Track-day riders of one sports motorcycle type want their feet higher and further back. They need a rearset kit: footrests, rear-brake pedal and gear pedal, fitted to the unaltered frame with ordinary hand tools. Heels must stay off the chain and swingarm. The kit lives in rain and road salt. Dealers also want a small counter stand with each kit, to display both sides.

We expect to sell 400 kits a year. Works cost should stay under 250 euros a kit, and tooling under 5,000 euros in all. We are a small machining firm with mills, lathes and an assembly bench. Suppliers nearby cast, forge, mould, cut and bend sheet, wind springs, heat-treat, plate, anodise and paint.

| Need | Target or limit |
|---|---|
| Footrest axis from lower frame hole | 110–140 mm back, 75–100 mm up |
| Load at mid-grip, each footrest | 1,000 N, no yielding |
| Toe load | brake 400 N, gear 150 N |
| Pivot to toe | 110–170 mm |
| Toe height setting | at least 8 mm up and down |
| Brake leverage; pushrod travel | 2.5–5; at least 8 mm |
| Brake toe return force | at least 5 N |
| Brake pedal end float | at most 0.3 mm, never clamped |
| Gear toe travel | at least 20 mm each way |
| Heel protection | 100 mm above footrest axis, 50 N sideways |
| Reach out from frame face | at most 145 mm |
| Mass per side, without stand | at most 900 g |
| Stand footprint | at most 190 × 140 mm |

Fixed interfaces:
- Frame, each side: two M8 threads, the upper 14 mm behind and 59 mm above the lower. Left side also: M10 × 1.25 stud.
- Gearbox: 12 mm shaft, 30 serrations, grooved for an M6 cross bolt, turning 16° each way against its own stops; M6 left-hand ball joint.
- Brake cylinder: two lugs 49 mm apart, 22 mm thick, 9 mm holes; bore 20 mm behind their line; M8 pushrod, 10 mm stroke.
- Brake light switch: M12.

The designer's answer:

**What the feet ask of the metal**

1. *Load cases.* I put the footrest axis 126 mm behind and 88 mm above the lower frame hole. A 1,000 N load then turns the plate about its two bolts, which are 60.6 mm apart: 1,000 N × 119 mm / 60.6 mm = 2.0 kN on each, besides the direct load. Mid-grip lies 72 mm outside the plate, so the footrest joint sees 72 N m. These two moments size the plates and footrests.

**Plates and heel guards**

2. *Separate guards.* A plate and guard in one piece needs a blank of about 170 × 228 × 15 mm, 1.6 kg, most of it cut to chips. A plate alone fits 149 × 131 × 15 mm, 0.8 kg. So the plate is a fork of 6061-T6, 15 mm thick, with a 5 mm web and an 8 mm tab for a bolted guard. Casting or forging would need dies for two different plates, which the tooling limit and 400 kits a year don't support. Laser-cut blanks, milled in two set-ups, need none.

3. *Guards of 5 mm 7075-T6.* They rise 117 mm above the footrest axis. With 50 N at the top of the left one, its 9 mm rear rim alone would see 50 N × 100 mm / 35 mm³ = 143 MPa. The right guard also carries the brake cylinder, which favours the stronger alloy.

**A footrest that is also the brake's axle**

4. *Footrest.* It is turned from 6061-T6, 92 mm long and 21 mm across the grip, with rings and flutes that leave studs. At the first ring, 19.4 mm across round a 10 mm thread, stress is 30 N m / 666 mm³ = 45 MPa. A class 10.9 M10 bolt at 50 N m would give about 25 kN. The plate's boss is 22 mm across inside its chamfer, so the joint would start to open at 25 kN × 3.4 mm = 85 N m. That covers the 72 N m at mid-grip, but not a load near the tip. So the bolt is tightened to 65 N m, and the joint opens at 25 kN × 65 / 50 × 3.4 mm = 110 N m.

5. *Brake pivot on the footrest axis.* A pivot elsewhere would need another boss and bolt. Here a stainless sleeve takes the bolt's clamp and the pedal turns round it on a bought 25 mm flanged bush. On the left, a plain 21 mm collar fills the same space, so both footrests are alike.

6. *End float.* Thrust washer, hub and bush flange add up to 18.5 mm. With the hub held to ±0.05 mm, the journal to ±0.02 mm, the washer at ±0.1 mm and the flange at 0 to −0.2 mm, a single journal of 18.7 mm would never clamp the pedal, but would leave 0.03 to 0.57 mm of float. So sleeves are turned with journals of 18.7, 18.5 and 18.3 mm, each picked 0.05 to 0.25 mm longer than the measured stack, which leaves 0.03 to 0.27 mm.

**Getting 400 N from toe to brake cylinder**

7. *Lever.* The toe is 128 mm from the pivot, and a line through the pushrod's eye, parallel to the cylinder's bore, passes 31 mm from the pivot at rest and 39 mm at 16°. Leverage falls from about 4.2 to 3.3 and the rod moves 9.8 mm. With the pedal set highest, the lever is about 27.6 mm and the rod carries 400 × 127.6 / 27.6 = 1,850 N.

8. *Cylinder on the right guard.* A separate bracket would add a piece where the guard already stands. Two pressed-in stainless posts hold the lugs. Two 5 mm dowels pass the thrust to the plate, so it doesn't depend on the guard screws' friction.

9. *Pushrod joint.* A bought M8 rod end sits on a conical post of 42CrMo4. Its centre is 19 mm from the pedal, giving 35 N m. The post's 22 mm foot under an M8 screw at 23 N m opens only at about 45 N m.

10. *Rest position.* A 3.2 N/mm spring, stretched 9.4 mm, pulls with 30 N at a 32 mm lever: 30 × 32 / 128 = 7.5 N at the toe, less a little for the pedal's weight. An eccentric stop pin with 3 mm throw at 36 mm radius sets the toe 10 mm up or down. Fluid pressure ends the stroke.

11. *Light switch.* A bent steel bracket holds it. A thin spring joins it to a pin on the pedal and absorbs the travel beyond the switch's stroke.

**A gear pedal without slack**

12. *Pivot.* A bush like the brake's would bring the same float problem. Two sealed 6901 bearings are pressed into the hub. The pivot screw clamps only their inner rings, between a spacer and a cap, on a steel stand-off that screws on the frame stud.

13. *Linkage.* The toe is 148 mm from the pivot and the rod 43 mm, so 150 N gives about 520 N in the rod. The 27 mm clamp arm turns 16° for 10° of pedal, which moves the toe 26 mm. Right- and left-hand threads in the rod let it set the height without being taken off. It turns 3 mm each way on each thread: 6 mm at 43 mm radius is 8°, or 20 mm at the toe.

14. *Toe pegs.* Both pedals use the same aluminium core and EPDM rubber, so the kit needs one mould. A second toe hole on the gear pedal gives 135 mm.

**Showing it on a counter**

15. *Stand.* A solid aluminium base, a post and a cross bar are held by one hidden M8 screw. Both plates bolt to the bar by their lower eyes. The gear pedal, rod, clamp arm and switch spring are set out beside it.

**Making 400 kits a year**

- Plates, pedals and guards: laser-cut blanks, then milled. Inside radii exceed the cutter's and pockets open to one side. Guard blanks carry stock so that no laser-cut edge remains. Anodised, with all press-fit seats masked.
- Footrests, collar, cores, spacers, cap and rod: turned 6061-T6, anodised.
- Sleeves, in three journal lengths, and cylinder posts: turned stainless 303, passivated, so no plating changes their fits.
- Spring pins and stand-off: free-cutting steel, turned, nickel plated. The clevis post is hardened to 32 HRC before plating.
- Clamp arm: C45, milled, broached, slit and tapped; nickel plated with masking.
- Bracket: laser-cut DC01 with one bend, nickel plated.
- Springs: wound from stainless 301.
- Stand: milled and turned, black powder coat.
- Bought: bearings, bush, thrust washer, rod ends, dowels and fasteners.

**Assembly**

1. Screw the stand together from below.
2. Press the bush into the brake pedal; fit toe peg, pins, clevis post and pushrod eye.
3. Press the dowels into the right plate and the posts into its guard; fit guard, bracket and spring anchor.
4. Measure thrust washer and pedal hub together and pick the sleeve to suit; stack them with the footrest; tighten the M10 bolt to 65 N m; hook on the return spring.
5. Fit guard, collar and footrest to the left plate, with the same torque on the M10 bolt.
6. Bolt both plates to the stand.
7. Press the bearings into the gear pedal; fit spacer, stand-off, cap, screw, toe peg and rod.
8. Put the screws in the clamp arm and lay it out with the switch spring. Pack two more M8 × 25 screws for the plates' upper eyes.

**Check against the brief**

- Footrest position: met, 126 mm back and 88 mm up.
- 1,000 N: footrest met at 45 MPa, or 90 MPa even if the ring's notch doubles it, where 6061-T6 yields at about 240 MPa; plates to be tested. The footrest's joint opens at 110 N m, or 1,000 N at 3 mm from the tip. That leaves nothing for a bolt that pulls less than reckoned, and a joint that opens can work loose under a rider. So it must be tested with that load there, and its aluminium thread at 65 N m.
- Toe loads: pedal arms met, about 25 MPa in bending for the brake and 17 MPa for the gear pedal; twist brings the brake's to about 45 MPa, still far below the same 240 MPa. The toe-peg joint is close: 400 N at mid-rubber gives 8.2 N m and it opens at about 9.5 N m. A screw that pulls a seventh less uses that up, so the core needs a wider foot or its screw more torque. That joint, and the right guard with its cylinder posts, are to be tested.
- Pivot to toe: met, 128 and 148 mm.
- Height setting: met, 10 mm brake and 20 mm gear, each way.
- Brake leverage and travel: met, 4.2 to 3.3, and 4.6 to 3.1 over all height settings; 9.8 mm in 16°, or 9.0 mm with the pedal set highest. Check the cylinder's sizes on a motorcycle before release.
- Return force: met, about 7 N.
- End float: met, 0.03 to 0.27 mm with the sleeve picked to suit; the pedal is never clamped.
- Gear toe travel: met, 26 mm, or 24 mm at the second hole.
- Heel protection: met, 117 mm; 143 MPa at 50 N, against about 460 MPa at yield.
- Reach: met, 128 mm.
- Mass: missed. I estimate 1,025 g left and 1,085 g right, each with both its frame bolts, to be weighed. Would the buyer take 1,200 g a side, which leaves a tenth for the estimate's error? If not, 125 g must come off the left side and 185 g off the right. More pockets in plates and pedals are unlikely to give all that, so steel pieces would have to become aluminium too, at a cost in milling time and strength.
- Stand: met, 164 × 120 mm; stability to be tested.
- Rain and salt: to be tested.
- Fit to frame, gearbox, cylinder and switch: met on the given sizes. The stand holds only two of the four M8 frame bolts, and a plate hung on one can turn under the rider, so two more M8 × 25 screws are packed with each kit.
- Hand tools: met, hexagon keys and spanners fit every screw, nut and flat.
- Cost and tooling: not costed, so both limits stay open. Works cost, the mould and the clamp arm's serration broach must be priced before release. Blanks without dies, shared footrests and toe pegs, and a single mould serve both limits.

The model that follows is still over the mass limit, which waits for the buyer's answer.

design.py (build123d, millimetres) builds the pieces and their assembly, and ends with product, the parts list, where each made piece names the folder of its shop programs. Its other words: bodies: what moves as one, the first standing still; joins: how the copies of a body hold; joints: a tree, each at 0 in the pose drawn; after: joints that move first; holds_by: the pair that keeps a setting, or hand, or load; lifted: off the floor for this move; stops: copies that meet at the end of a range; springs: their two ends; order: each copy with the way it comes from, and how far; show: about six seconds of the product at work; comes_out: pulls right out; beside: lies by the product; part_of: the larger machine; carries: the load of its use; yearly: how many are made in a year; spec: the ratings, loads, sizes and flows of such a product; turn: leaves its place by turning; tolerances: datums, sizes and fits that matter, by piece. Part 1 of 2:

FILE: design.py
"""Motorcycle rearset kit on its display stand. x points rearward, y to the rider's right."""
import math

from build123d import *


def polar(radius, angle, about=(0, 0)):
    return about[0] + radius * math.cos(math.radians(angle)), about[1] + radius * math.sin(math.radians(angle))


CLEAR = {6: 6.6, 8: 8.5, 10: 10.5}  # clearance holes
PITCH = {6: 1, 8: 1.25, 10: 1.5}
WASHER = {6: (6.4, 12, 1.6), 10: (10.5, 20, 2)}  # ISO 7089: bore, outside, thickness
SOCKET_HEAD = {6: (10, 5), 8: (13, 6), 10: (16, 8)}  # ISO 4762: head, key
EDGE = 0.5  # chamfer of turned ends

# Display stand
BASE_FRONT, BASE_REAR, BASE_W, BASE_H = -56, 108, 120, 28
BASE_SLOPE, BASE_LIP, BASE_BLEND = 18, 4, 8
BASE_HEEL, BASE_TAIL_W = 58, 44  # behind the heel, the foot narrows under the top
STAND_THREAD, BASE_CBORE_D, BASE_CBORE = 8, 14.5, 15  # one screw through base and post
EYE_HEIGHT = 82
BAR_D, BAR_L, BAR_THREAD = 20, 60, 20
BAR_SEAT, BAR_SEAT_D, BAR_CROSS_THREAD = 6, 16.5, 11  # seat of the post, from the bar's axis
POST_D, POST_FOOT_D, POST_FOOT_H, POST_CONE = 16, 25, 7, 6
POST_L = EYE_HEIGHT - BAR_SEAT - BASE_H

# Plates and guards, seen from the left, from the lower frame eye.
# An outline runs anticlockwise round circles (x, y, radius); a negative radius is a hollow.
PLATE_T, WEB_T, TAB_T, PLATE_EDGE, BLEND = 15, 5, 8, 1, 6
EYES, EYE_R = [(0, 0), (14, 59)], 11  # for the frame's M8 bolts
EYE_CBORE_D, EYE_CBORE = 14.5, 7
PEG, BOSS_R = (126, 88), 12
REAR_SCREW, LEDGE_R = (109, 101), 9
LEFT_SCREWS = [(72, 93.5), REAR_SCREW]
RIGHT_SCREWS = [(75.5, 107.5), (111, 112)]
DOWELS, DOWEL_D, DOWEL_L, DOWEL_PLAY = [(70.5, 88.5), REAR_SCREW], 5, 12, 0.05  # pass the brake's thrust from the right guard to the plate
LUG_R = 7
FORK = [(*PEG, BOSS_R), (*REAR_SCREW, -LEDGE_R), (*EYES[1], EYE_R), (95, 60.5, -6), (10, 31.5, -20), (*EYES[0], EYE_R)]
LEFT_FORK = FORK + [(18.5, -14, -6.5), (34.5, -18, 5), (41, -2, 11), (68, 5, -13), (112, 71, 26)]
# The brake pedal's eccentric stop pin rests on a step under the right plate's rear end
STOP_RADIUS, STOP_ANGLE, STOP_D, STOP_THROW = 36, 280, 16, 3  # turning it sets the toe 10 mm up or down
STEP_FROM, STEP_TO, STEP_R = 30, 40, 5.5
STEP_NOSE = polar(STOP_D / 2 + STEP_R, STOP_ANGLE - 90, polar(STEP_TO, STOP_ANGLE, PEG))
STEP_ROOT = polar(STOP_D / 2 - STEP_R, STOP_ANGLE - 90, polar(STEP_FROM, STOP_ANGLE, PEG))
RIGHT_FORK = FORK + [(6, 19, 30), (*STEP_NOSE, STEP_R), (*STEP_ROOT, -STEP_R), (127, 81, 15)]
WEB = [(35.5, 53), (27, 17), (105, 52), (105, 72)]  # floor of the fork's recess; the first two corners are its front edge
TAB_FOOT = (70, 77, LUG_R)
LEFT_TAB = [(*PEG, BOSS_R), (*REAR_SCREW, LUG_R), (*LEFT_SCREWS[0], LUG_R), TAB_FOOT]
RIGHT_TAB = [(*PEG, BOSS_R), (*RIGHT_SCREWS[1], LUG_R), (92, 100, -10), (*RIGHT_SCREWS[0], LUG_R), TAB_FOOT]
SPARE_HOLES = [((39, 17), 6.6), ((30, 5.5), 4)]  # in the right plate
GUARD_T, GUARD_EDGE = 5, 0.8
GUARD_FOOT = [(68.5, 88, 4.5), (*REAR_SCREW, LEDGE_R - 0.5)]
LEFT_GUARD = GUARD_FOOT + [(148, 99, -30), (140, 136, 7), (153, 199, 6), (155, 172, 32), (116, 128, 45)]
LEFT_WINDOW = [(79.5, 102, 4), (106, 111.5, 4), (148, 99, -39), (133.5, 141, 5), (143, 184, 3.5), (116, 128, 37)]
# The motorcycle's master cylinder lies against the right guard, on two lugs 49 apart, 22 thick, with 9 mm holes
CYLINDER_PITCH, CYLINDER_ANGLE, CYLINDER_TOP, CYLINDER_LUG_T, CYLINDER_LUG_HOLE = 49, -60, (99, 164), 22, 9
CYLINDER_HOLES = [CYLINDER_TOP, polar(CYLINDER_PITCH, CYLINDER_ANGLE, CYLINDER_TOP)]
RIGHT_GUARD = GUARD_FOOT + [(*CYLINDER_HOLES[1], 10), (140.5, 199, 6.5), (143, 176, 29), (98, 153, 20)]
RIGHT_WINDOW = [(122, 136, 3), (131.5, 189, 3.5), (115, 173, 7)]
RIGHT_SEATS = [(DOWELS, DOWEL_D + DOWEL_PLAY), (CYLINDER_HOLES, CYLINDER_LUG_HOLE)]  # reamed
# The posts are sleeve nuts of cold-drawn bar, pressed through the guard; they end short of the lugs, so that their screws clamp these, and their play takes up the error of the lugs' pitch
CYLINDER_POST_D, CYLINDER_POST_L, CYLINDER_SEAT_D, CYLINDER_THREAD = CYLINDER_LUG_HOLE - 0.5, CYLINDER_LUG_T - 0.5, CYLINDER_LUG_HOLE + 0.03, 17
CYLINDER_HEAD_D, CYLINDER_HEAD, CYLINDER_FLATS = 14, 3, 12

# Footpegs
PEG_L, PEG_D, PEG_END_D = 92, 21, 25
PEG_ROOT, PEG_TAPER, PEG_FLANGE, PEG_DOME, PEG_EDGE = 14, 4, 3, 3, 1
PEG_FLATS, PEG_FLATS_AT, PEG_FLATS_L, PEG_THREAD = 22, 3, 10, 26
GRIP_FROM, GRIP_PITCH, GRIP_RINGS, GRIP_FLUTES = 21, 4, 16, 16
GRIP_R, RING_DEPTH, FLUTE_DEPTH = 1.5, 0.8, 0.6
COLLAR_L = 21

# Brake pedal, from the peg's axis
BUSH_BORE, BUSH_D, BUSH_L, BUSH_FLANGE_D, BUSH_FLANGE = 25, 28, 16.5, 35, 1.5  # flanged wrapped bush in an H7 seat; it ends 1 mm inside the hub
HUB_R, HUB_T, FLOAT = 21, 16, 0.2
HUB_WITHIN, JOURNAL_WITHIN = 0.05, 0.02  # plus or minus, on their lengths, so that the tight peg bolt never clamps the pedal
THRUST = (25.5, BUSH_FLANGE_D, 1)  # PTFE, between plate and hub
# Sleeves are turned with three journals, all of one length overall. Each is picked 0.05 to 0.25 longer than the measured thrust washer, hub and bush flange; the longest is shown
SLEEVE_JOURNALS = [THRUST[2] + HUB_T + BUSH_FLANGE + FLOAT - 0.2 * i for i in range(3)]
SLEEVE_D, SLEEVE_JOURNAL = BUSH_BORE - 0.04, SLEEVE_JOURNALS[0]
ARM_T, TIP_R, PEDAL_EDGE, TOE_CBORE_D, TOE_CBORE = 10, 8, 1, 11, 3.5
BRAKE_TOE, SWITCH_PIN_AT, STOP_AT = (-104, -74), (-67, -96), polar(STOP_RADIUS, STOP_ANGLE)
# At rest the pushrod's eye lies so far beyond the lower lug, and so far behind the line of the lugs; the cylinder's bore is 20 behind that line
PUSHROD_REACH, PUSHROD_ASIDE = 65, 16
CLEVIS = polar(PUSHROD_ASIDE, CYLINDER_ANGLE + 90, polar(PUSHROD_REACH, CYLINDER_ANGLE, CYLINDER_HOLES[1]))
CLEVIS_AT = (CLEVIS[0] - PEG[0], CLEVIS[1] - PEG[1])
BRAKE_STROKE, BRAKE_TRAVEL = 16, 20  # degrees: the cylinder's whole stroke of 10 mm, and that with a reserve; no stop ends it
BRAKE_HUB = [(*STOP_AT, 11), (*CLEVIS_AT, 12), (0, 0, HUB_R)]
BRAKE_PEDAL = BRAKE_HUB + [(-92, -46, -20), (*BRAKE_TOE, TIP_R), (-85, -87, -8), (*SWITCH_PIN_AT, 7), (-35, -82, -26)]
PEDAL_THREADS = [(CLEVIS_AT, 8), (SWITCH_PIN_AT, 6)]
CLEVIS_L, CLEVIS_FOOT_D, CLEVIS_FOOT, CLEVIS_TIP_D, CLEVIS_BORE = 13, 22, 3, 11, 8.2  # sets the eye in the middle of the lugs
# Female rod end M8, ISO 12240-4 series K; it screws on the motorcycle's pushrod in place of its fork
PUSH_EYE_D, PUSH_EYE_W, PUSH_BALL_D, PUSH_BALL_W = 22, 9, 15.88, 12
PUSH_SHANK_D, PUSH_SHANK_L, PUSH_THREAD, PUSH_FLATS, PUSH_HEX = 12.5, 36, 16, 14, 5

# Spring pins: diameter and length of the body, across flats, height of the hook's seat
SWITCH_PIN = (10, 9, 9, 40)  # its seat lies under the switch
STOP_PIN, STOP_THREAD = (STOP_D, 22, 14, 28.5), 11
ANCHOR_PIN = (10, 6, 9, 12.5)
PIN_STUD, PIN_NECK_D, PIN_HEAD_D, PIN_HEAD, PIN_SEAT, PIN_CONE, PIN_FLATS_L = (6, 9.5), 4.5, 8.5, 2, 2, 2, 4
ANCHOR_AT = (85, 37)  # behind the sweep of the switch spring
RETURN_D, RETURN_WIRE, RETURN_COILS, RETURN_FREE = 12, 1.6, 16, 47  # about 7 N at the toe at rest

# Light switch bracket and spring. Fitted, the spring runs from the switch pin to the switch's eye, 8 mm under the bracket, stretched by 3 mm.
BRACKET_T, BRACKET_BEND_R, BRACKET_W = 2, 2, 20
BRACKET_FOLD, BRACKET_SCREW, BRACKET_LUG_R = (63, 66), (76, 94), 7.5
BRACKET_SHOULDER, BRACKET_NECK, BRACKET_NECK_R = (65, 85, 10), 8, 10
SWITCH_D, SWITCH_OUT = 12.5, 18  # the hole for the motorcycle's M12 switch, which its own nut sets, and its distance from the plate
WIRE, COIL_R, COIL_PITCH, COIL_TURNS, KNEE_R = 0.9, 3.7, 0.95, 18, 2.5
HOOK_R, HOOK_TIP, SHORT_LEG, LONG_LEG = 4, 3, 8, 28

# Toe pegs
CORE_D, CORE_END_D, CORE_END, CORE_THREAD, CORE_BORE, CORE_LEAD = 12, 14, 3, 16, 5, 0.3
CORE_KEY, CORE_SOCKET = 5, 6  # a hexagon key holds the core while its screw is tightened
RUBBER_L, RUBBER_BORE, RUBBER_END_D, RUBBER_D = 41, CORE_D - 0.3, 15.5, 18
RIB_PITCH, RIB_GROOVES, RIB_R = 4, 9, 0.8

# Shift pedal and pivot, from the pivot's axis and the pedal's outer face
SHIFT_HUB_R, SHIFT_HUB_T, SHIFT_LIP_D, TOE_SINK_D = 16, 13, 21, 8
DIMPLES, DIMPLE_R, DIMPLE_DEPTH = (138, 168), 4, 1  # degrees round the hub's rim
SHIFT_TOE, SHIFT_SPARE, ROD_AT = (145, 32), (132.5, 28), (43, 0)
SHIFT_STROKE, SHIFT_SETTING = 10, 8  # degrees each way: a gear change, and the pedal's height as the rod's two threads set it
SHIFT_PEDAL = [(0, 0, SHIFT_HUB_R), (32, 14, 30), (*SHIFT_TOE, TIP_R), (34, 101.5, -90)]
BEARING_BORE, BEARING_D, BEARING_W, INNER_RING_D, OUTER_RING_BORE = 12, 24, 6, 15.8, 16.4  # 6901-2RS; balls and seals go with the outer ring
BEARING_SEAT, SPIGOT_D = BEARING_D - 0.02, BEARING_BORE - 0.01  # N7 for the turning outer rings, g6 for the inner ones
STEP_D = 15.5  # bears on the inner rings only
CAP_D, CAP_T, CAP_STEP = 19, 2.5, 0.5
SPACER_D, SPACER_T, SPACER_STEP, SPACER_BORE = 28, 4.5, 1.5, 12.2
SPIGOT_L = 2 * BEARING_W + SPACER_T + SPACER_STEP - 0.5
STANDOFF_L, STANDOFF_D, STANDOFF_END_D, STANDOFF_END, HEX_FLATS, HEX_L = 39, 22, 26, 3.5, 24, 8
PIVOT_THREAD, STUD_PITCH, STUD_THREAD = 19, 1.25, 18  # it screws on the frame's M10 x 1.25 stud
ROD_SPACER_D, ROD_SPACER_TIP_D, ROD_SPACER_L, ROD_SPACER_FOOT, ROD_SPACER_BORE = 16, 9, 5.5, 3, 6.2
ROD_L, ROD_D, ROD_END_D, ROD_END_L, ROD_CONE, ROD_FLATS, ROD_FLATS_L, ROD_THREAD = 114, 8, 10, 25, 3, 9, 9, 21
EYE_D, EYE_W, BALL_D, BALL_W, STUD_FROM, STUD_TO = 20, 6.75, 12.7, 9, 14, 36  # rod end M6
ROD_SETTING, BALL_TILT = 3, 6  # mm each way on each of the rod's threads; degrees that the washer leaves the eye
NUT_AT, NUT_T, NUT_FLATS = STUD_FROM + ROD_SETTING, 3, 10
LARGE_WASHER = (6.4, 18, 1.6)  # ISO 7093 M6

# Clamp arm, from the gearbox shaft's axis and the lever's outer face
CLAMP_L, BARREL_R, CLAMP_BORE, SLIT = 43, 11, 12.5, 1.5
LEVER_L, LEVER_T, LEVER_HUB_R, LEVER_TIP_R, LEVER_BOSS_D, LEVER_BOSS = 27, 7, 12, 7, 12, 10
LEVER = [(0, 0, LEVER_HUB_R), (LEVER_L, 0, LEVER_TIP_R)]
JAW_L, JAW_OUT, JAW_R, PINCH_OUT = 16, 17, 2, 8  # the pinch bolt lies 1 mm deep in the gearbox shaft's groove, and keeps a slack arm on
SERRATIONS, SERRATION_D, SERRATION_MINOR = 30, 12, 11  # the gearbox shaft's 12 mm serration

UP = (Align.CENTER, Align.CENTER, Align.MIN)
DOWN = (Align.CENTER, Align.CENTER, Align.MAX)
FLIP = Rot(180, 0, 0)


def outline(circles):
    """The face whose edge runs round the circles, tangent to each."""
    ways = [math.degrees(math.atan2(b[1] - a[1], b[0] - a[0]) - math.asin((b[2] - a[2]) / math.dist(a[:2], b[:2]))) for a, b in zip(circles, circles[1:] + circles[:1])]
    edges = []
    for i, (x, y, r) in enumerate(circles):
        following = circles[(i + 1) % len(circles)]
        start, end = polar(r, ways[i - 1] - 90, (x, y)), polar(r, ways[i] - 90, (x, y))
        edges += [Edge.make_tangent_arc(start, polar(1, ways[i - 1]), end), Edge.make_line(end, polar(following[2], ways[i] - 90, following))]
    return Face(Wire(edges))


def half_section(*points):
    """Half of a round piece, as (radius, height) corners, to be revolved about z."""
    with BuildLine(Plane.XZ) as line:
        Polyline(*points, close=True)
    return Face(line.wire())


def top(part):
    return part.faces().sort_by(Axis.Z)[-1]


def bottom(part):
    return part.faces().sort_by(Axis.Z)[0]


def core_hole(d, pitch=None):
    return math.ceil((d - (pitch or PITCH[d])) * 10) / 10


def tapped(d, depth, pitch=None):
    """The room of a blind tapped hole that runs up from z = 0: the thread, and two pitches of core hole beyond."""
    with BuildPart() as hole:
        Cylinder(d / 2, depth, align=UP)
        Cylinder(core_hole(d, pitch) / 2, depth + 2 * (pitch or PITCH[d]), align=UP)
    return hole.part


def flats(across, start, length):
    """Two spanner flats, facing along y."""
    return [Pos(0, side * (across / 2 + 5), start) * Box(40, 10, length, align=UP, mode=Mode.PRIVATE) for side in (1, -1)]


def make_stand_base():
    with BuildPart() as base:
        with BuildSketch(Plane.XZ) as side:
            Polygon((BASE_FRONT, 0), (BASE_REAR, 0), (BASE_REAR, BASE_H), (BASE_FRONT + BASE_SLOPE, BASE_H), (BASE_FRONT, BASE_LIP), align=None)
            fillet(side.vertices().sort_by_distance((BASE_FRONT + BASE_SLOPE, BASE_H))[0], BASE_BLEND)
        extrude(amount=BASE_W / 2, both=True)
        with BuildSketch():
            Polygon((BASE_HEEL, -BASE_W / 2), (BASE_REAR, -BASE_W / 2), (BASE_REAR, -BASE_TAIL_W / 2), align=None)
            mirror(about=Plane.XZ)
        extrude(amount=BASE_H - BASE_LIP, dir=(0, 0, 1), mode=Mode.SUBTRACT)
        with Locations(FLIP):
            CounterBoreHole(CLEAR[STAND_THREAD] / 2, BASE_CBORE_D / 2, BASE_CBORE)
    return base.part


def make_stand_post():
    with BuildPart() as post:
        revolve(half_section((0, 0), (POST_FOOT_D / 2, 0), (POST_FOOT_D / 2, POST_FOOT_H), (POST_D / 2, POST_FOOT_H + POST_CONE), (POST_D / 2, POST_L), (0, POST_L)), Axis.Z)
        Hole(CLEAR[STAND_THREAD] / 2)
    return post.part


def make_stand_bar():
    with BuildPart() as bar:
        Cylinder(BAR_D / 2, BAR_L, align=UP)
        chamfer(bar.edges().filter_by(GeomType.CIRCLE), EDGE)
        with Locations(Location(), Pos(0, 0, BAR_L) * FLIP):
            add(tapped(8, BAR_THREAD), mode=Mode.SUBTRACT)
        with Locations(Location((0, -BAR_SEAT, BAR_L / 2), (-90, 0, 0))):
            Cylinder(BAR_SEAT_D / 2, BAR_D, align=DOWN, mode=Mode.SUBTRACT)
            add(tapped(STAND_THREAD, BAR_CROSS_THREAD), mode=Mode.SUBTRACT)
    return bar.part


def plate(fork, tab, screws):
    """What both plates share. The outer face looks along +z."""
    with BuildPart() as body:
        extrude(outline(fork), PLATE_T)
        chamfer(top(body).edges(), PLATE_EDGE)
        with BuildSketch() as web:
            add(outline(fork))
            Polygon(*WEB, align=None)
            fillet([web.vertices().sort_by_distance(corner)[0] for corner in WEB[:2]], BLEND)
        extrude(amount=WEB_T)
        with BuildSketch() as lugs:
            add([outline(fork), outline(tab)])
            fillet(lugs.vertices().sort_by_distance(TAB_FOOT[:2])[0], BLEND)
        extrude(amount=TAB_T)
        with Locations(*[(*eye, PLATE_T) for eye in EYES]):
            CounterBoreHole(CLEAR[8] / 2, EYE_CBORE_D / 2, EYE_CBORE)
        with Locations(PEG):
            Hole(CLEAR[10] / 2)
        with Locations(*screws):
            Hole(3)
    return body.part


def make_left_plate():
    return plate(LEFT_FORK, LEFT_TAB, LEFT_SCREWS)


def make_right_plate():
    with BuildPart() as body:
        add(plate(RIGHT_FORK, RIGHT_TAB, RIGHT_SCREWS + [BRACKET_SCREW, ANCHOR_AT]))
        for at, d in SPARE_HOLES + [(at, DOWEL_D) for at in DOWELS]:
            with Locations(at):
                Hole(d / 2)
        mirror(about=Plane.XY, mode=Mode.REPLACE)
    return body.part


def guard(edge, window, screws, seats=()):
    with BuildPart() as body:
        with BuildSketch():
            add(outline(edge))
            add(outline(window), mode=Mode.SUBTRACT)
        extrude(amount=GUARD_T)
        chamfer(top(body).edges() + bottom(body).edges(), GUARD_EDGE)
        for places, d in [(screws, CLEAR[6]), *seats]:
            with Locations(*places):
                Hole(d / 2)
    return body.part


def make_left_guard():
    return guard(LEFT_GUARD, LEFT_WINDOW, LEFT_SCREWS)


def make_right_guard():
    return guard(RIGHT_GUARD, RIGHT_WINDOW, RIGHT_SCREWS, RIGHT_SEATS)


def make_cylinder_post():
    """Its head bears on the guard's outer face at z = 0."""
    with BuildPart() as post:
        Cylinder(CYLINDER_HEAD_D / 2, CYLINDER_HEAD, align=DOWN)
        chamfer(bottom(post).edges(), EDGE)
        revolve(half_section((0, 0), (CYLINDER_SEAT_D / 2, 0), (CYLINDER_SEAT_D / 2, GUARD_T - EDGE), (CYLINDER_POST_D / 2, GUARD_T), (0, GUARD_T)), Axis.Z)
        Cylinder(CYLINDER_POST_D / 2, GUARD_T + CYLINDER_POST_L, align=UP)
        add(flats(CYLINDER_FLATS, -CYLINDER_HEAD, CYLINDER_HEAD), mode=Mode.SUBTRACT)
        add(Pos(0, 0, GUARD_T + CYLINDER_POST_L) * FLIP * tapped(6, CYLINDER_THREAD), mode=Mode.SUBTRACT)
    return post.part

def make_footpeg():
    end, grip, flange = PEG_END_D / 2, PEG_D / 2, PEG_L - PEG_DOME - PEG_FLANGE
    with BuildPart() as peg:
        with BuildSketch(Plane.XZ):
            with BuildLine():
                Polyline((0, PEG_L), (0, 0), (end - PEG_EDGE, 0), (end, PEG_EDGE), (end, PEG_ROOT), (grip, PEG_ROOT + PEG_TAPER), (grip, flange - (end - grip)), (end, flange), (end, PEG_L - PEG_DOME))
                TangentArc((0, PEG_L), (end, PEG_L - PEG_DOME), tangent=(1, 0))
            make_face()
            with Locations(*[(grip + GRIP_R - RING_DEPTH, GRIP_FROM + i * GRIP_PITCH) for i in range(GRIP_RINGS)]):
                Circle(GRIP_R, mode=Mode.SUBTRACT)
        revolve(axis=Axis.Z)
        with Locations((0, 0, GRIP_FROM)), PolarLocations(grip + GRIP_R - FLUTE_DEPTH, GRIP_FLUTES, 180 / GRIP_FLUTES):
            Cylinder(GRIP_R, (GRIP_RINGS - 1) * GRIP_PITCH, align=UP, mode=Mode.SUBTRACT)  # flutes and rings leave rows of studs
        add(flats(PEG_FLATS, PEG_FLATS_AT, PEG_FLATS_L), mode=Mode.SUBTRACT)
        add(tapped(10, PEG_THREAD), mode=Mode.SUBTRACT)
    return peg.part


def make_peg_collar():
    with BuildPart() as collar:
        Cylinder(PEG_END_D / 2, COLLAR_L, align=UP)
        chamfer(collar.edges().filter_by(GeomType.CIRCLE), PEG_EDGE)
        Hole(CLEAR[10] / 2)
    return collar.part


def make_brake_sleeve(journal=SLEEVE_JOURNAL):  # takes the peg bolt's load, so that the pedal stays free
    with BuildPart() as sleeve:
        Cylinder(SLEEVE_D / 2, journal, align=UP)
        with Locations((0, 0, journal)):
            Cylinder(BUSH_FLANGE_D / 2, COLLAR_L - journal, align=UP)
        chamfer(top(sleeve).edges() + bottom(sleeve).edges(), EDGE)
        Hole(CLEAR[10] / 2)
    return sleeve.part

def make_brake_pedal():
    """The flat outer face lies on z = 0."""
    with BuildPart() as pedal:
        extrude(outline(BRAKE_PEDAL), ARM_T)
        chamfer(bottom(pedal).edges(), PEDAL_EDGE)
        extrude(Pos(0, 0, ARM_T) * outline(BRAKE_HUB), HUB_T - ARM_T)
        with Locations(FLIP):
            CounterSinkHole(BUSH_D / 2, BUSH_D / 2 + BUSH_FLANGE, counter_sink_angle=90)
        for at, d in PEDAL_THREADS + [(STOP_AT, CLEAR[6])]:
            with Locations(at):
                Hole(d / 2)
        with Locations((*BRAKE_TOE, ARM_T)):
            CounterBoreHole(CLEAR[6] / 2, TOE_CBORE_D / 2, TOE_CBORE)
    return pedal.part


def make_clevis_post():
    """Clamped between the pedal's rear arm and the ball of the pushrod's eye."""
    with BuildPart() as post:
        revolve(half_section((0, 0), (CLEVIS_FOOT_D / 2, 0), (CLEVIS_FOOT_D / 2, CLEVIS_FOOT), (CLEVIS_TIP_D / 2, CLEVIS_L), (0, CLEVIS_L)), Axis.Z)
        Hole(CLEVIS_BORE / 2)
    return post.part


def stud(d, length):
    """A threaded end under a shoulder, with its relief."""
    p = PITCH[d]
    root, relief = d / 2 - 0.75 * p, 2 * p
    with BuildPart() as end:
        revolve(half_section((0, 0), (0, -length), (root, -length), (d / 2, 0.75 * p - length), (d / 2, -relief), (root, -relief), (root, 0)), Axis.Z)
    return end.part


def spring_pin(d, length, across, seat, throw=0):
    """It stands on a stud or, with a throw, on a screw off its centre."""
    neck, head = PIN_NECK_D / 2, PIN_HEAD_D / 2
    with BuildPart() as pin:
        revolve(half_section((0, 0), (d / 2, 0), (d / 2, length), (neck, length + PIN_CONE), (neck, seat + PIN_SEAT), (head, seat + PIN_SEAT), (head, seat + PIN_SEAT + PIN_HEAD), (0, seat + PIN_SEAT + PIN_HEAD)), Axis.Z)
        chamfer(top(pin).edges(), EDGE)
        add(flats(across, length - PIN_FLATS_L, PIN_FLATS_L + PIN_CONE), mode=Mode.SUBTRACT)
        if throw:
            add(Pos(throw, 0) * tapped(6, STOP_THREAD), mode=Mode.SUBTRACT)
        else:
            add(stud(*PIN_STUD))
    return pin.part


def make_switch_pin():
    return spring_pin(*SWITCH_PIN)


def make_anchor_pin():
    return spring_pin(*ANCHOR_PIN)


def make_stop_pin():
    return spring_pin(*STOP_PIN, STOP_THROW)


def make_return_spring():
    with BuildPart() as spring:
        Cylinder(RETURN_D / 2, RETURN_L, align=UP)
        Hole(RETURN_D / 2 - RETURN_WIRE)
    return spring.part


def bracket_leg():
    """The upright leg of the switch bracket, from the end of its bend."""
    (x, y), half = BRACKET_FOLD, BRACKET_W / 2
    neck = [(x - half + BRACKET_NECK_R, y + BRACKET_NECK, BRACKET_NECK_R), (x, y, half), (x + half + BRACKET_NECK_R, y + BRACKET_NECK, -BRACKET_NECK_R)]
    with BuildSketch() as leg:
        add(outline([*neck, (*BRACKET_SCREW, BRACKET_LUG_R), BRACKET_SHOULDER]))
        split(bisect_by=Plane.XZ.offset(-y - BRACKET_T - BRACKET_BEND_R), keep=Keep.BOTTOM)
        with Locations(BRACKET_SCREW):
            Circle(CLEAR[6] / 2, mode=Mode.SUBTRACT)
    return leg.face()


def make_switch_bracket():
    (x, y), outside, leg = BRACKET_FOLD, BRACKET_BEND_R + BRACKET_T, bracket_leg()
    with BuildPart() as bracket:
        extrude(leg, BRACKET_T, dir=(0, 0, 1))
        with BuildSketch(Plane.YZ.offset(x)):
            with Locations((y + outside, outside)):
                Circle(outside)
                Circle(BRACKET_BEND_R, mode=Mode.SUBTRACT)
                Rectangle(outside, outside, align=Align.MAX, mode=Mode.INTERSECT)
        extrude(amount=BRACKET_W / 2, both=True)
        with BuildSketch(Plane.XZ.offset(-y)):
            with Locations((x, SWITCH_OUT)):
                Rectangle(BRACKET_W, SWITCH_OUT - outside, align=(Align.CENTER, Align.MAX))
                Circle(BRACKET_W / 2)
                Circle(SWITCH_D / 2, mode=Mode.SUBTRACT)
        extrude(amount=-BRACKET_T)
    return bracket.part


def make_switch_spring():
    """A close-wound coil along z with a hooked leg at each end."""
    with BuildPart() as spring:
        with BuildLine() as path:
            coil = Helix(COIL_PITCH, COIL_PITCH * COIL_TURNS, COIL_R)
            for at, way, leg in ((0, -1, SHORT_LEG), (1, 1, LONG_LEG)):
                rise = math.atan(COIL_PITCH / (2 * math.pi * COIL_R))
                knee = coil @ at + Vector(0, 1 - math.sin(rise), math.cos(rise)) * KNEE_R * way
                TangentArc(coil @ at, knee, tangent=coil % at * way)
                shank = Line(knee, knee + (0, 0, way * leg))
                hook = TangentArc(shank @ 1, shank @ 1 - (2 * HOOK_R, 0, 0), tangent=(0, 0, way))
                Line(hook @ 1, hook @ 1 - (0, 0, way * HOOK_TIP))
        wire = path.wire()
        with BuildSketch(Plane(wire @ 0, z_dir=wire % 0)):
            Circle(WIRE / 2)
        sweep(path=wire)
    return spring.part


def make_toe_core():
    with BuildPart() as core:
        Cylinder(CORE_D / 2, RUBBER_L, align=UP)
        with Locations((0, 0, RUBBER_L)):
            Cylinder(CORE_END_D / 2, CORE_END, align=UP)
        chamfer(top(core).edges(), 2 * EDGE)
        chamfer(bottom(core).edges(), CORE_LEAD)
        Hole(CORE_BORE / 2)
        Cylinder(3, CORE_THREAD, align=UP, mode=Mode.SUBTRACT)
        with BuildSketch(Plane.XY.offset(RUBBER_L + CORE_END)):
            RegularPolygon(CORE_KEY / 2, 6, major_radius=False)
        extrude(amount=-CORE_SOCKET, mode=Mode.SUBTRACT)
    return core.part


def make_toe_rubber():
    bore, end = RUBBER_BORE / 2, RUBBER_END_D / 2
    with BuildPart() as rubber:
        with BuildSketch(Plane.XZ):
            with BuildLine():
                barrel = ThreePointArc((end, 0), (RUBBER_D / 2, RUBBER_L / 2), (end, RUBBER_L))
                Polyline((end, RUBBER_L), (bore, RUBBER_L), (bore, 0), (end, 0))
            make_face()
            with Locations(*[barrel @ (0.5 + (i - RIB_GROOVES // 2) * RIB_PITCH / RUBBER_L) for i in range(RIB_GROOVES)]):
                Circle(RIB_R, mode=Mode.SUBTRACT)
        revolve(axis=Axis.Z)
    return rubber.part


def make_shift_pedal():
    """The flat outer face lies on z = 0."""
    with BuildPart() as pedal:
        extrude(outline(SHIFT_PEDAL), -ARM_T)
        chamfer(top(pedal).edges(), PEDAL_EDGE)
        with Locations((0, 0, -ARM_T)):
            Cylinder(SHIFT_HUB_R, SHIFT_HUB_T - ARM_T, align=DOWN)
        CounterBoreHole(SHIFT_LIP_D / 2, BEARING_SEAT / 2, 2 * BEARING_W)
        with Locations(ROD_AT):
            Hole(3)
        with Locations(*[Location((*at, -ARM_T), (180, 0, 0)) for at in (SHIFT_TOE, SHIFT_SPARE)]):
            CounterBoreHole(CLEAR[6] / 2, TOE_CBORE_D / 2, TOE_CBORE)
        with Locations(SHIFT_TOE, SHIFT_SPARE):
            CounterSinkHole(CLEAR[6] / 2, TOE_SINK_D / 2, counter_sink_angle=90)
        with Locations(*[(*polar(SHIFT_HUB_R + DIMPLE_R - DIMPLE_DEPTH, angle), -SHIFT_HUB_T / 2) for angle in DIMPLES]):
            Sphere(DIMPLE_R, mode=Mode.SUBTRACT)
    return pedal.part


def make_shift_standoff():
    with BuildPart() as standoff:
        with BuildSketch():
            RegularPolygon(HEX_FLATS / 2, 6, major_radius=False)
        extrude(amount=-HEX_L)
        Cylinder(STANDOFF_D / 2, STANDOFF_L, align=DOWN)
        with Locations((0, 0, -STANDOFF_L)):
            Cylinder(STANDOFF_END_D / 2, STANDOFF_END, align=UP)
        Cylinder(SPIGOT_D / 2, SPIGOT_L, align=UP)
        chamfer(top(standoff).edges() + bottom(standoff).edges(), EDGE)
        add(Pos(0, 0, SPIGOT_L) * FLIP * tapped(8, PIVOT_THREAD), mode=Mode.SUBTRACT)
        add(Pos(0, 0, -STANDOFF_L) * tapped(10, STUD_THREAD, STUD_PITCH), mode=Mode.SUBTRACT)
    return standoff.part


def stepped_washer(d, thickness, step, bore):
    with BuildPart() as washer:
        Cylinder(d / 2, thickness, align=UP)
        chamfer(bottom(washer).edges(), EDGE)
        Cylinder(STEP_D / 2, thickness + step, align=UP)
        Hole(bore / 2)
    return washer.part


def make_pivot_spacer():
    return stepped_washer(SPACER_D, SPACER_T, SPACER_STEP, SPACER_BORE)


def make_pivot_cap():
    return stepped_washer(CAP_D, CAP_T, CAP_STEP, CLEAR[8])


def make_rod_spacer():
    with BuildPart() as spacer:
        revolve(half_section((0, 0), (ROD_SPACER_D / 2, 0), (ROD_SPACER_D / 2, ROD_SPACER_FOOT), (ROD_SPACER_TIP_D / 2, ROD_SPACER_L), (0, ROD_SPACER_L)), Axis.Z)
        Hole(ROD_SPACER_BORE / 2)
    return spacer.part


def make_shift_rod():
    """Right-hand M6 at z = 0; left-hand M6 at the far end, for the motorcycle's own ball joint."""
    end, waist = ROD_END_D / 2, ROD_D / 2
    with BuildPart() as rod:
        revolve(half_section((0, 0), (end, 0), (end, ROD_END_L), (waist, ROD_END_L + ROD_CONE), (waist, ROD_L / 2), (0, ROD_L / 2)), Axis.Z)
        add(flats(ROD_FLATS, 0, ROD_FLATS_L), mode=Mode.SUBTRACT)
        add(tapped(6, ROD_THREAD), mode=Mode.SUBTRACT)
        mirror(about=Plane.XY.offset(ROD_L / 2))
    return rod.part


def serration():
    return [polar((SERRATION_D, SERRATION_MINOR)[i % 2] / 2, i * 180 / SERRATIONS) for i in range(2 * SERRATIONS)]


def clamp_jaw():
    return outline([(0, 0, BARREL_R), (JAW_R - JAW_OUT, BARREL_R - JAW_R, JAW_R), (JAW_R - JAW_OUT, JAW_R - BARREL_R, JAW_R)])


def make_clamp_arm():
    with BuildPart() as arm:
        extrude(outline(LEVER), -LEVER_T)
        Cylinder(BARREL_R, CLAMP_L, align=DOWN)
        extrude(Pos(0, 0, -CLAMP_L) * clamp_jaw(), JAW_L)
        with Locations((LEVER_L, 0)):
            Cylinder(LEVER_BOSS_D / 2, LEVER_BOSS, align=UP)
            Hole(3)
        Hole(CLAMP_BORE / 2, CLAMP_L - JAW_L)
        with BuildSketch():
            Polygon(*serration(), align=None)
        extrude(amount=-CLAMP_L, mode=Mode.SUBTRACT)
        Box(JAW_OUT, SLIT, CLAMP_L, align=(Align.MAX, Align.CENTER, Align.MAX), mode=Mode.SUBTRACT)
        with Locations(Location((-PINCH_OUT, 0, JAW_L / 2 - CLAMP_L), (-90, 0, 0))):
            Cylinder(CLEAR[6] / 2, BARREL_R, align=UP, mode=Mode.SUBTRACT)
            Cylinder(3, BARREL_R, align=DOWN, mode=Mode.SUBTRACT)
    return arm.part


# Bought parts
def make_ring(bore, d, thickness):
    with BuildPart() as ring:
        Cylinder(d / 2, thickness, align=UP)
        Hole(bore / 2)
    return ring.part


def make_socket_screw(d, length):
    head, key = SOCKET_HEAD[d]
    with BuildPart() as screw:
        Cylinder(head / 2, d, align=UP)
        chamfer(top(screw).edges(), d / 10)
        Cylinder(d / 2, length, align=DOWN)
        with BuildSketch(Plane.XY.offset(d)):
            RegularPolygon(key / 2, 6, major_radius=False)
        extrude(amount=-0.55 * d, mode=Mode.SUBTRACT)
    return screw.part


def make_button_screw(length, head=10.5, height=3.3, key=4):  # ISO 7380 M6
    with BuildPart() as screw:
        with BuildSketch(Plane.XZ):
            with BuildLine():
                Polyline((2.4, height), (0, height), (0, -length), (3, -length), (3, 0), (head / 2, 0), (head / 2, 0.5))
                RadiusArc((head / 2, 0.5), (2.4, height), -5.6)
            make_face()
        revolve(axis=Axis.Z)
        with BuildSketch(Plane.XY.offset(height)):
            RegularPolygon(key / 2, 6, major_radius=False)
        extrude(amount=-2, mode=Mode.SUBTRACT)
    return screw.part


def make_flange_bolt(length=20, across=10, height=6.6, flange=14.2, rim=1.1):  # DIN 6921 M6
    with BuildPart() as bolt:
        with BuildSketch():
            RegularPolygon(across / 2, 6, major_radius=False)
        extrude(amount=height)
        Cone(0.475 * across + 1.732 * height, 0.475 * across, height, align=UP, mode=Mode.INTERSECT)
        revolve(half_section((0, -length), (3, -length), (3, 0), (flange / 2, 0), (flange / 2, rim), (across / 2, 2), (0, 2)), Axis.Z)
    return bolt.part


def make_lock_nut():
    with BuildPart() as nut:
        with BuildSketch():
            RegularPolygon(NUT_FLATS / 2, 6, major_radius=False)
        extrude(amount=NUT_T)
        Hole(3)
    return nut.part


def make_rod_end_body():
    with BuildPart() as body:
        Cylinder(EYE_D / 2, EYE_W, rotation=(90, 0, 0))
        fillet(body.edges().filter_by(GeomType.CIRCLE), 1)
        revolve(half_section((0, -8), (3.3, -8), (3.3, -11), (3, -STUD_FROM), (3, -STUD_TO), (0, -STUD_TO)), Axis.Z)
        Sphere(BALL_D / 2 + 0.03, mode=Mode.SUBTRACT)
    return body.part


def make_ball(d, width, bore):
    with BuildPart() as ball:
        Sphere(d / 2)
        Box(d, width, d, mode=Mode.INTERSECT)
        Cylinder(bore / 2, width, rotation=(90, 0, 0), mode=Mode.SUBTRACT)
    return ball.part


def make_pushrod_eye():
    with BuildPart() as body:
        Cylinder(PUSH_EYE_D / 2, PUSH_EYE_W, rotation=(90, 0, 0))
        fillet(body.edges().filter_by(GeomType.CIRCLE), 1)
        with Locations((0, 0, -PUSH_SHANK_L)):
            Cylinder(PUSH_SHANK_D / 2, PUSH_SHANK_L - PUSH_BALL_D / 4 - PUSH_EYE_D / 4, align=UP)
        with BuildSketch(Plane.XY.offset(-PUSH_SHANK_L)):
            RegularPolygon(PUSH_FLATS / 2, 6, major_radius=False)
        extrude(amount=PUSH_HEX)
        with Locations((0, 0, -PUSH_SHANK_L)):
            Cylinder(4, PUSH_THREAD, align=UP, mode=Mode.SUBTRACT)
        Sphere(PUSH_BALL_D / 2 + 0.03, mode=Mode.SUBTRACT)
    return body.part


def make_brake_bush():
    with BuildPart() as bush:
        Cylinder(BUSH_D / 2, BUSH_L - BUSH_FLANGE, align=DOWN)
        Cylinder(BUSH_FLANGE_D / 2, BUSH_FLANGE, align=UP)
        Hole(BUSH_BORE / 2)
        fillet(top(bush).edges().sort_by(SortBy.RADIUS)[0], 0.9 * BUSH_FLANGE)
    return bush.part


def make_dowel():
    with BuildPart() as dowel:
        Cylinder(DOWEL_D / 2, DOWEL_L, align=UP)
        chamfer(dowel.edges().filter_by(GeomType.CIRCLE), EDGE)
    return dowel.part


# Places
def left(at, y):
    """At a point of the side view, with the piece's z pointing left."""
    return Location((at[0], y, EYE_HEIGHT + at[1]), (90, 0, 0))


def right(at, y):
    return Location((at[0], y, EYE_HEIGHT + at[1]), (-90, 0, 0))


def on_pedal(at):
    return PEG[0] + at[0], PEG[1] + at[1]


INNER = BAR_L / 2
OUTER, GUARD_IN, GUARD_OUT = INNER + PLATE_T, INNER + TAB_T, INNER + TAB_T + GUARD_T
HUB_IN = OUTER + THRUST[2] + FLOAT / 2
PEDAL_OUT = HUB_IN + HUB_T
POST_END = GUARD_IN - CYLINDER_POST_L
PUSH_EYE = left(CLEVIS, HUB_IN - CLEVIS_L - PUSH_BALL_W / 2) * Rot(0, 0, CYLINDER_ANGLE + 90) * Rot(90, 0, 0)
STOP = left(on_pedal(STOP_AT), HUB_IN) * Rot(0, 0, STOP_ANGLE) * Pos(-STOP_THROW, 0)
ANCHOR_SEAT, STOP_SEAT = left(ANCHOR_AT, INNER - ANCHOR_PIN[-1]).position, (STOP * Pos(0, 0, STOP_PIN[-1])).position
RETURN_WAY = (STOP_SEAT - ANCHOR_SEAT).normalized()
RETURN_L = (STOP_SEAT - ANCHOR_SEAT).length + PIN_NECK_D + RETURN_WIRE  # its hooks lie round the pins' necks
RETURN_FROM = ANCHOR_SEAT - RETURN_WAY * (PIN_NECK_D + RETURN_WIRE) / 2
SHIFT = Location((-68.5, -117, SHIFT_HUB_R), (0, 0, 8)) * Rot(90, 0, 0)
SHOULDER = -2 * BEARING_W - SPACER_T - SPACER_STEP
BALL = SHIFT * Location((*ROD_AT, ROD_SPACER_L + BALL_W / 2), (90, 0, 0))
CLAMP = Location((-140, -103, LEVER_HUB_R), (0, 0, 9)) * Rot(90, 0, -math.degrees(math.asin((LEVER_HUB_R - LEVER_TIP_R) / LEVER_L)))
LOOSE_SPRING = Location((-109, 24, COIL_R + WIRE / 2), (0, 0, 9)) * Rot(90, 0, 175)
TOES = [right(on_pedal(BRAKE_TOE), PEDAL_OUT), SHIFT * Pos(*SHIFT_TOE)]

if __name__ == "__main__":
    peg, core, rubber, post = make_footpeg(), make_toe_core(), make_toe_rubber(), make_cylinder_post()
    guard_screw, toe_screw, post_screw, dowel = make_button_screw(12), make_button_screw(20), make_socket_screw(6, 16), make_dowel()

    frame_bolt, peg_bolt = make_socket_screw(8, 25), make_socket_screw(10, 60)
    washer, peg_washer = make_ring(*WASHER[6]), make_ring(*WASHER[10])
    inner_ring, outer_ring = make_ring(BEARING_BORE, INNER_RING_D, BEARING_W), make_ring(OUTER_RING_BORE, BEARING_D, BEARING_W)
    assembly = Compound(children=[
        Location() * make_stand_base(),  # Stand base-1
        Pos(0, 0, BASE_H) * make_stand_post(),  # Stand post-1
        left(EYES[0], INNER) * make_stand_bar(),  # Stand bar-1
        Pos(0, 0, BASE_CBORE) * FLIP * make_socket_screw(STAND_THREAD, 70),  # Stand screw-1
        left(EYES[0], -INNER) * make_left_plate(),  # Left plate-1
        left(EYES[0], INNER) * make_right_plate(),  # Right plate-1
        *[place * frame_bolt for place in (left(EYES[0], EYE_CBORE - OUTER), right(EYES[0], OUTER - EYE_CBORE))],  # Frame bolt
        left(EYES[0], -GUARD_IN) * make_left_guard(),  # Left guard-1
        left(EYES[0], GUARD_OUT) * make_right_guard(),  # Right guard-1
        *[left(at, -GUARD_OUT) * guard_screw for at in LEFT_SCREWS],  # Guard screw
        *[right(at, GUARD_OUT) * guard_screw for at in RIGHT_SCREWS],  # Guard screw
        *[right(at, INNER + EDGE) * dowel for at in DOWELS],  # Dowel
        *[left(at, GUARD_OUT) * post for at in CYLINDER_HOLES],  # Cylinder post

        *[left(at, POST_END) * washer for at in CYLINDER_HOLES],  # Washer
        *[left(at, POST_END - WASHER[6][2]) * post_screw for at in CYLINDER_HOLES],  # Cylinder screw
        left(EYES[0], INNER) * make_switch_bracket(),  # Switch bracket-1
        left(BRACKET_SCREW, INNER - BRACKET_T) * washer,  # Washer-3
        left(BRACKET_SCREW, INNER - BRACKET_T - WASHER[6][2]) * make_socket_screw(6, 10),  # Bracket screw-1
        *[place * peg for place in (left(PEG, -OUTER - COLLAR_L), right(PEG, OUTER + COLLAR_L))],  # Footpeg
        *[place * peg_washer for place in (right(PEG, -INNER), left(PEG, INNER))],  # Peg washer
        *[place * Pos(0, 0, WASHER[10][2]) * peg_bolt for place in (right(PEG, -INNER), left(PEG, INNER))],  # Peg bolt
        left(PEG, -OUTER) * make_peg_collar(),  # Peg collar-1
        right(PEG, OUTER) * make_brake_sleeve(),  # Brake sleeve-1
        right(PEG, OUTER) * make_ring(*THRUST),  # Thrust washer-1
        right(PEG, PEDAL_OUT) * make_brake_bush(),  # Brake bush-1
        left(PEG, PEDAL_OUT) * make_brake_pedal(),  # Brake pedal-1
        left(CLEVIS, HUB_IN) * make_clevis_post(),  # Clevis post-1
        PUSH_EYE * make_ball(PUSH_BALL_D, PUSH_BALL_W, 8),  # Pushrod ball-1
        PUSH_EYE * make_pushrod_eye(),  # Pushrod eye-1
        left(CLEVIS, HUB_IN - CLEVIS_L - PUSH_BALL_W) * make_socket_screw(8, 40),  # Clevis screw-1
        STOP * make_stop_pin(),  # Stop pin-1
        right(on_pedal(STOP_AT), PEDAL_OUT) * make_button_screw(25),  # Stop screw-1
        left(on_pedal(SWITCH_PIN_AT), PEDAL_OUT - ARM_T) * make_switch_pin(),  # Switch pin-1
        left(ANCHOR_AT, INNER) * make_anchor_pin(),  # Anchor pin-1
        Location(Plane(RETURN_FROM, RETURN_WAY.cross(Vector(0, 1, 0)), RETURN_WAY)) * make_return_spring(),  # Return spring-1
        *[place * core for place in TOES],  # Toe core
        *[place * rubber for place in TOES],  # Toe rubber
        *[place * Pos(0, 0, TOE_CBORE - ARM_T) * FLIP * toe_screw for place in TOES],  # Toe screw
        SHIFT * Pos(0, 0, SHOULDER) * make_shift_standoff(),  # Shift standoff-1
        SHIFT * Pos(0, 0, SHOULDER) * make_pivot_spacer(),  # Pivot spacer-1
        *[SHIFT * Pos(0, 0, -i * BEARING_W) * inner_ring for i in (2, 1)],  # Bearing inner ring
        *[SHIFT * Pos(0, 0, -i * BEARING_W) * outer_ring for i in (2, 1)],  # Bearing outer ring
        SHIFT * make_shift_pedal(),  # Shift pedal-1
        SHIFT * Pos(0, 0, CAP_T + CAP_STEP) * FLIP * make_pivot_cap(),  # Pivot cap-1
        SHIFT * Pos(0, 0, CAP_T + CAP_STEP) * make_socket_screw(8, 20),  # Pivot screw-1
        SHIFT * Pos(*ROD_AT) * make_rod_spacer(),  # Rod spacer-1
        BALL * make_ball(BALL_D, BALL_W, 6),  # Rod end ball-1
        BALL * make_rod_end_body(),  # Rod end body-1
        SHIFT * Pos(*ROD_AT, ROD_SPACER_L + BALL_W) * make_ring(*LARGE_WASHER),  # Rod washer-1
        SHIFT * Pos(*ROD_AT, ROD_SPACER_L + BALL_W + LARGE_WASHER[2]) * make_button_screw(25),  # Rod screw-1
        BALL * FLIP * Pos(0, 0, NUT_AT) * make_lock_nut(),  # Lock nut-1
        BALL * FLIP * Location((0, 0, NUT_AT + NUT_T), -45) * make_shift_rod(),  # Shift rod-1
        CLAMP * make_clamp_arm(),  # Clamp arm-1
        CLAMP * Location((-PINCH_OUT, BARREL_R, JAW_L / 2 - CLAMP_L), (-90, 0, 0)) * make_flange_bolt(),  # Pinch bolt-1
        CLAMP * Pos(LEVER_L, 0, LEVER_BOSS) * washer,  # Washer-4
        CLAMP * Pos(LEVER_L, 0, LEVER_BOSS + WASHER[6][2]) * make_socket_screw(6, 18),  # Lever screw-1
        LOOSE_SPRING * make_switch_spring(),  # Switch spring-1
    ])

ALLOY, STRONG_ALLOY = "aluminium 6061-T6", "aluminium 7075-T6"
STEEL, TOUGH_STEEL, STAINLESS = "free-cutting steel 11SMnPb30", "alloy steel 42CrMo4", "stainless steel 303"
AXLE = (SHIFT * Pos(0, 0, 1)).position - SHIFT.position
LEVER_WAY = (CLAMP * Pos(0, 0, 1)).position - CLAMP.position
PINCH_WAY = (CLAMP * Pos(0, 1, 0)).position - CLAMP.position
SHIFT_RANGE, TILT_RANGE = [-SHIFT_STROKE - SHIFT_SETTING, SHIFT_STROKE + SHIFT_SETTING], [-BALL_TILT, BALL_TILT]
PUSHROD_SWING = 10  # degrees that the eye turns on its ball in a whole stroke
ROD_TURNS, ROD_OFF = 360 * ROD_SETTING / PITCH[6], 360 * (STUD_TO - NUT_AT - NUT_T) / PITCH[6]
LEFT, RIGHT, ABOVE, BELOW = [0, -1, 0], [0, 1, 0], [0, 0, 1], [0, 0, -1]
SCREWS = {
    "Stand screw": "ISO4762 M8x70", "Frame bolt": "ISO4762 M8x25", "Peg bolt": "ISO4762 M10x60", "Pivot screw": "ISO4762 M8x20", "Clevis screw": "ISO4762 M8x40",
    "Cylinder screw": "ISO4762 M6x16", "Bracket screw": "ISO4762 M6x10", "Lever screw": "ISO4762 M6x18",
    "Guard screw": "ISO7380 M6x12", "Toe screw": "ISO7380 M6x20", "Rod screw": "ISO7380 M6x25", "Stop screw": "ISO7380 M6x25",
}
# Threads that the factory tightens with medium thread locker; the fitter locks the others on the motorcycle.
# Torques in N m: switch pin and anchor pin 3, toe screws 6, other M6 8, pivot screw 15, other M8 23, peg bolts (class 10.9) 65.
LOCKED = [
    *[(f"{screw}-{i}", f"{nut}-{i}") for screw, nut in (("Peg bolt", "Footpeg"), ("Toe screw", "Toe core")) for i in (1, 2)],
    *[(f"Guard screw-{i}", nut) for i, nut in enumerate(["Left plate-1"] * 2 + ["Right plate-1"] * 2, 1)],
    ("Clevis screw-1", "Brake pedal-1"), ("Switch pin-1", "Brake pedal-1"),
    ("Anchor pin-1", "Right plate-1"), ("Bracket screw-1", "Right plate-1"), ("Pivot screw-1", "Shift standoff-1"), ("Rod screw-1", "Shift pedal-1"),
]


def put(way, travel, *copies):
    return {"put": list(copies), "from": way, "travel": travel}


def thread(d, male, start, end):
    return {"male": male, "d": d, "pitch": PITCH[d], "from": start, "to": end}


THREADS = {
    **{name: [thread(PIN_STUD[0], True, [0, 0, 0], [0, 0, -PIN_STUD[1]])] for name in ("Switch pin", "Anchor pin")},
    "Brake pedal": [thread(d, False, [*at, 0], [*at, ARM_T if at == SWITCH_PIN_AT else HUB_T]) for at, d in PEDAL_THREADS],
    "Right plate": [thread(6, False, [*ANCHOR_AT, 0], [*ANCHOR_AT, -PLATE_T])],
    "Shift rod": [thread(6, False, [0, 0, 0], [0, 0, ROD_THREAD])],
}


def made(material, finish, *names):
    return {name: {"folder": name.lower().replace(" ", "_"), "material": material, "finish": finish, "threads": THREADS.get(name, [])} for name in names}


product = {
    "name": "Motorcycle rearset kit",
    "yearly": 400,
    "part_of": "motorcycle",
    "pieces": {
        **made(ALLOY, "aluminium", "Left plate", "Right plate", "Footpeg", "Peg collar", "Brake pedal", "Shift pedal", "Toe core", "Pivot spacer", "Pivot cap", "Rod spacer", "Shift rod"),
        **made(STRONG_ALLOY, "aluminium", "Left guard", "Right guard"),
        **made(ALLOY, "black paint", "Stand base", "Stand post", "Stand bar"),
        **made(STAINLESS, "stainless steel", "Cylinder post", "Brake sleeve"),
        **made(TOUGH_STEEL, "nickel", "Clevis post"),
        **made(STEEL, "nickel", "Stop pin", "Switch pin", "Anchor pin", "Shift standoff"),
        **made("steel C45", "nickel", "Clamp arm"),
        **made("steel DC01", "nickel", "Switch bracket"),
        **made("stainless spring steel 301", "stainless steel", "Switch spring", "Return spring"),  # stress relieved at 350 C after coiling
        **made("rubber EPDM", "black rubber", "Toe rubber"),
        **{name: {"bought": size, "finish": "zinc steel"} for name, size in SCREWS.items()},
        "Washer": {"bought": "ISO7089 M6"},
        "Peg washer": {"bought": "ISO7089 M10"},
        "Lock nut": {"bought": "ISO4035 M6"},
        "Dowel": {"bought": "ISO2338 5x12", "finish": "stainless steel"},
        "Bearing inner ring": {"bought": "BEARING 6901"},
        "Bearing outer ring": {"bought": "BEARING 6901", "finish": "#4a1c14 plastic"},
        "Thrust washer": {"bought": "ptfe washer 25.5 x 35 x 1", "material": "PTFE", "finish": "white plastic", "grams": 1},
        "Rod washer": {"bought": "large or penny washer ISO7093 M6, 18 x 1.6, zinc steel", "material": "mild steel", "finish": "zinc steel", "grams": 2.8},
        "Brake bush": {"bought": "flanged composite bush 25 x 28 x 16.5, flange 35", "material": "mild steel strip with sintered bronze and PTFE lining", "finish": "tin-plated steel", "grams": 19.4},
        "Pushrod eye": {"bought": "female rod end M8, right-hand, bore 8, 10 kN", "material": "zinc steel", "finish": "nickel", "grams": 32.7, "threads": [thread(8, False, [0, 0, -PUSH_SHANK_L], [0, 0, PUSH_THREAD - PUSH_SHANK_L])]},
        "Pushrod ball": {"bought": "female rod end M8, right-hand, bore 8, 10 kN", "material": "bearing steel", "finish": "chrome", "grams": 10.3},
        "Pinch bolt": {"bought": "hex flange bolt M6 x 20, class 8.8, zinc plated, DIN 6921", "material": "steel, class 8.8", "finish": "yellow zinc", "grams": 8.9, "threads": [thread(6, True, [0, 0, -2], [0, 0, -20])]},
        "Rod end body": {"bought": "rod end M6, male, right-hand, bore 6, 6 kN", "material": "zinc steel", "finish": "zinc steel", "grams": 13.6, "threads": [thread(6, True, [0, 0, -STUD_TO], [0, 0, -STUD_FROM])]},
        "Rod end ball": {"bought": "rod end M6, male, right-hand, bore 6, 6 kN", "material": "bearing steel", "finish": "chrome", "grams": 5.4},
    },
    "bodies": {
        "frame": [],
        "brake": ["Brake pedal-1", "Brake bush-1", "Clevis post-1", "Pushrod ball-1", "Clevis screw-1", "Switch pin-1", "Toe core-1", "Toe rubber-1", "Toe screw-1"],
        "pushrod eye": ["Pushrod eye-1"],
        "stop": ["Stop pin-1", "Stop screw-1"],
        "shift": ["Shift pedal-1", "Bearing outer ring-1", "Bearing outer ring-2", "Toe core-2", "Toe rubber-2", "Toe screw-2", "Rod spacer-1", "Rod end ball-1", "Rod washer-1", "Rod screw-1"],
        "rod end": ["Rod end body-1"],
        "lock nut": ["Lock nut-1"],
        "rod": ["Shift rod-1"],
    },
    "joins": [
        ["Brake bush-1", "Brake pedal-1", "press"],
        *[[f"{pin}-{i}", seat, "press"] for pin, seat in (("Dowel", "Right plate-1"), ("Cylinder post", "Right guard-1")) for i in (1, 2)],
        *[[f"Bearing outer ring-{i}", "Shift pedal-1", "press"] for i in (1, 2)],
        *[[f"Toe rubber-{i}", f"Toe core-{i}", "press"] for i in (1, 2)],
        *[[*pair, "glue"] for pair in LOCKED],  # thread locker, which a spanner breaks
    ],
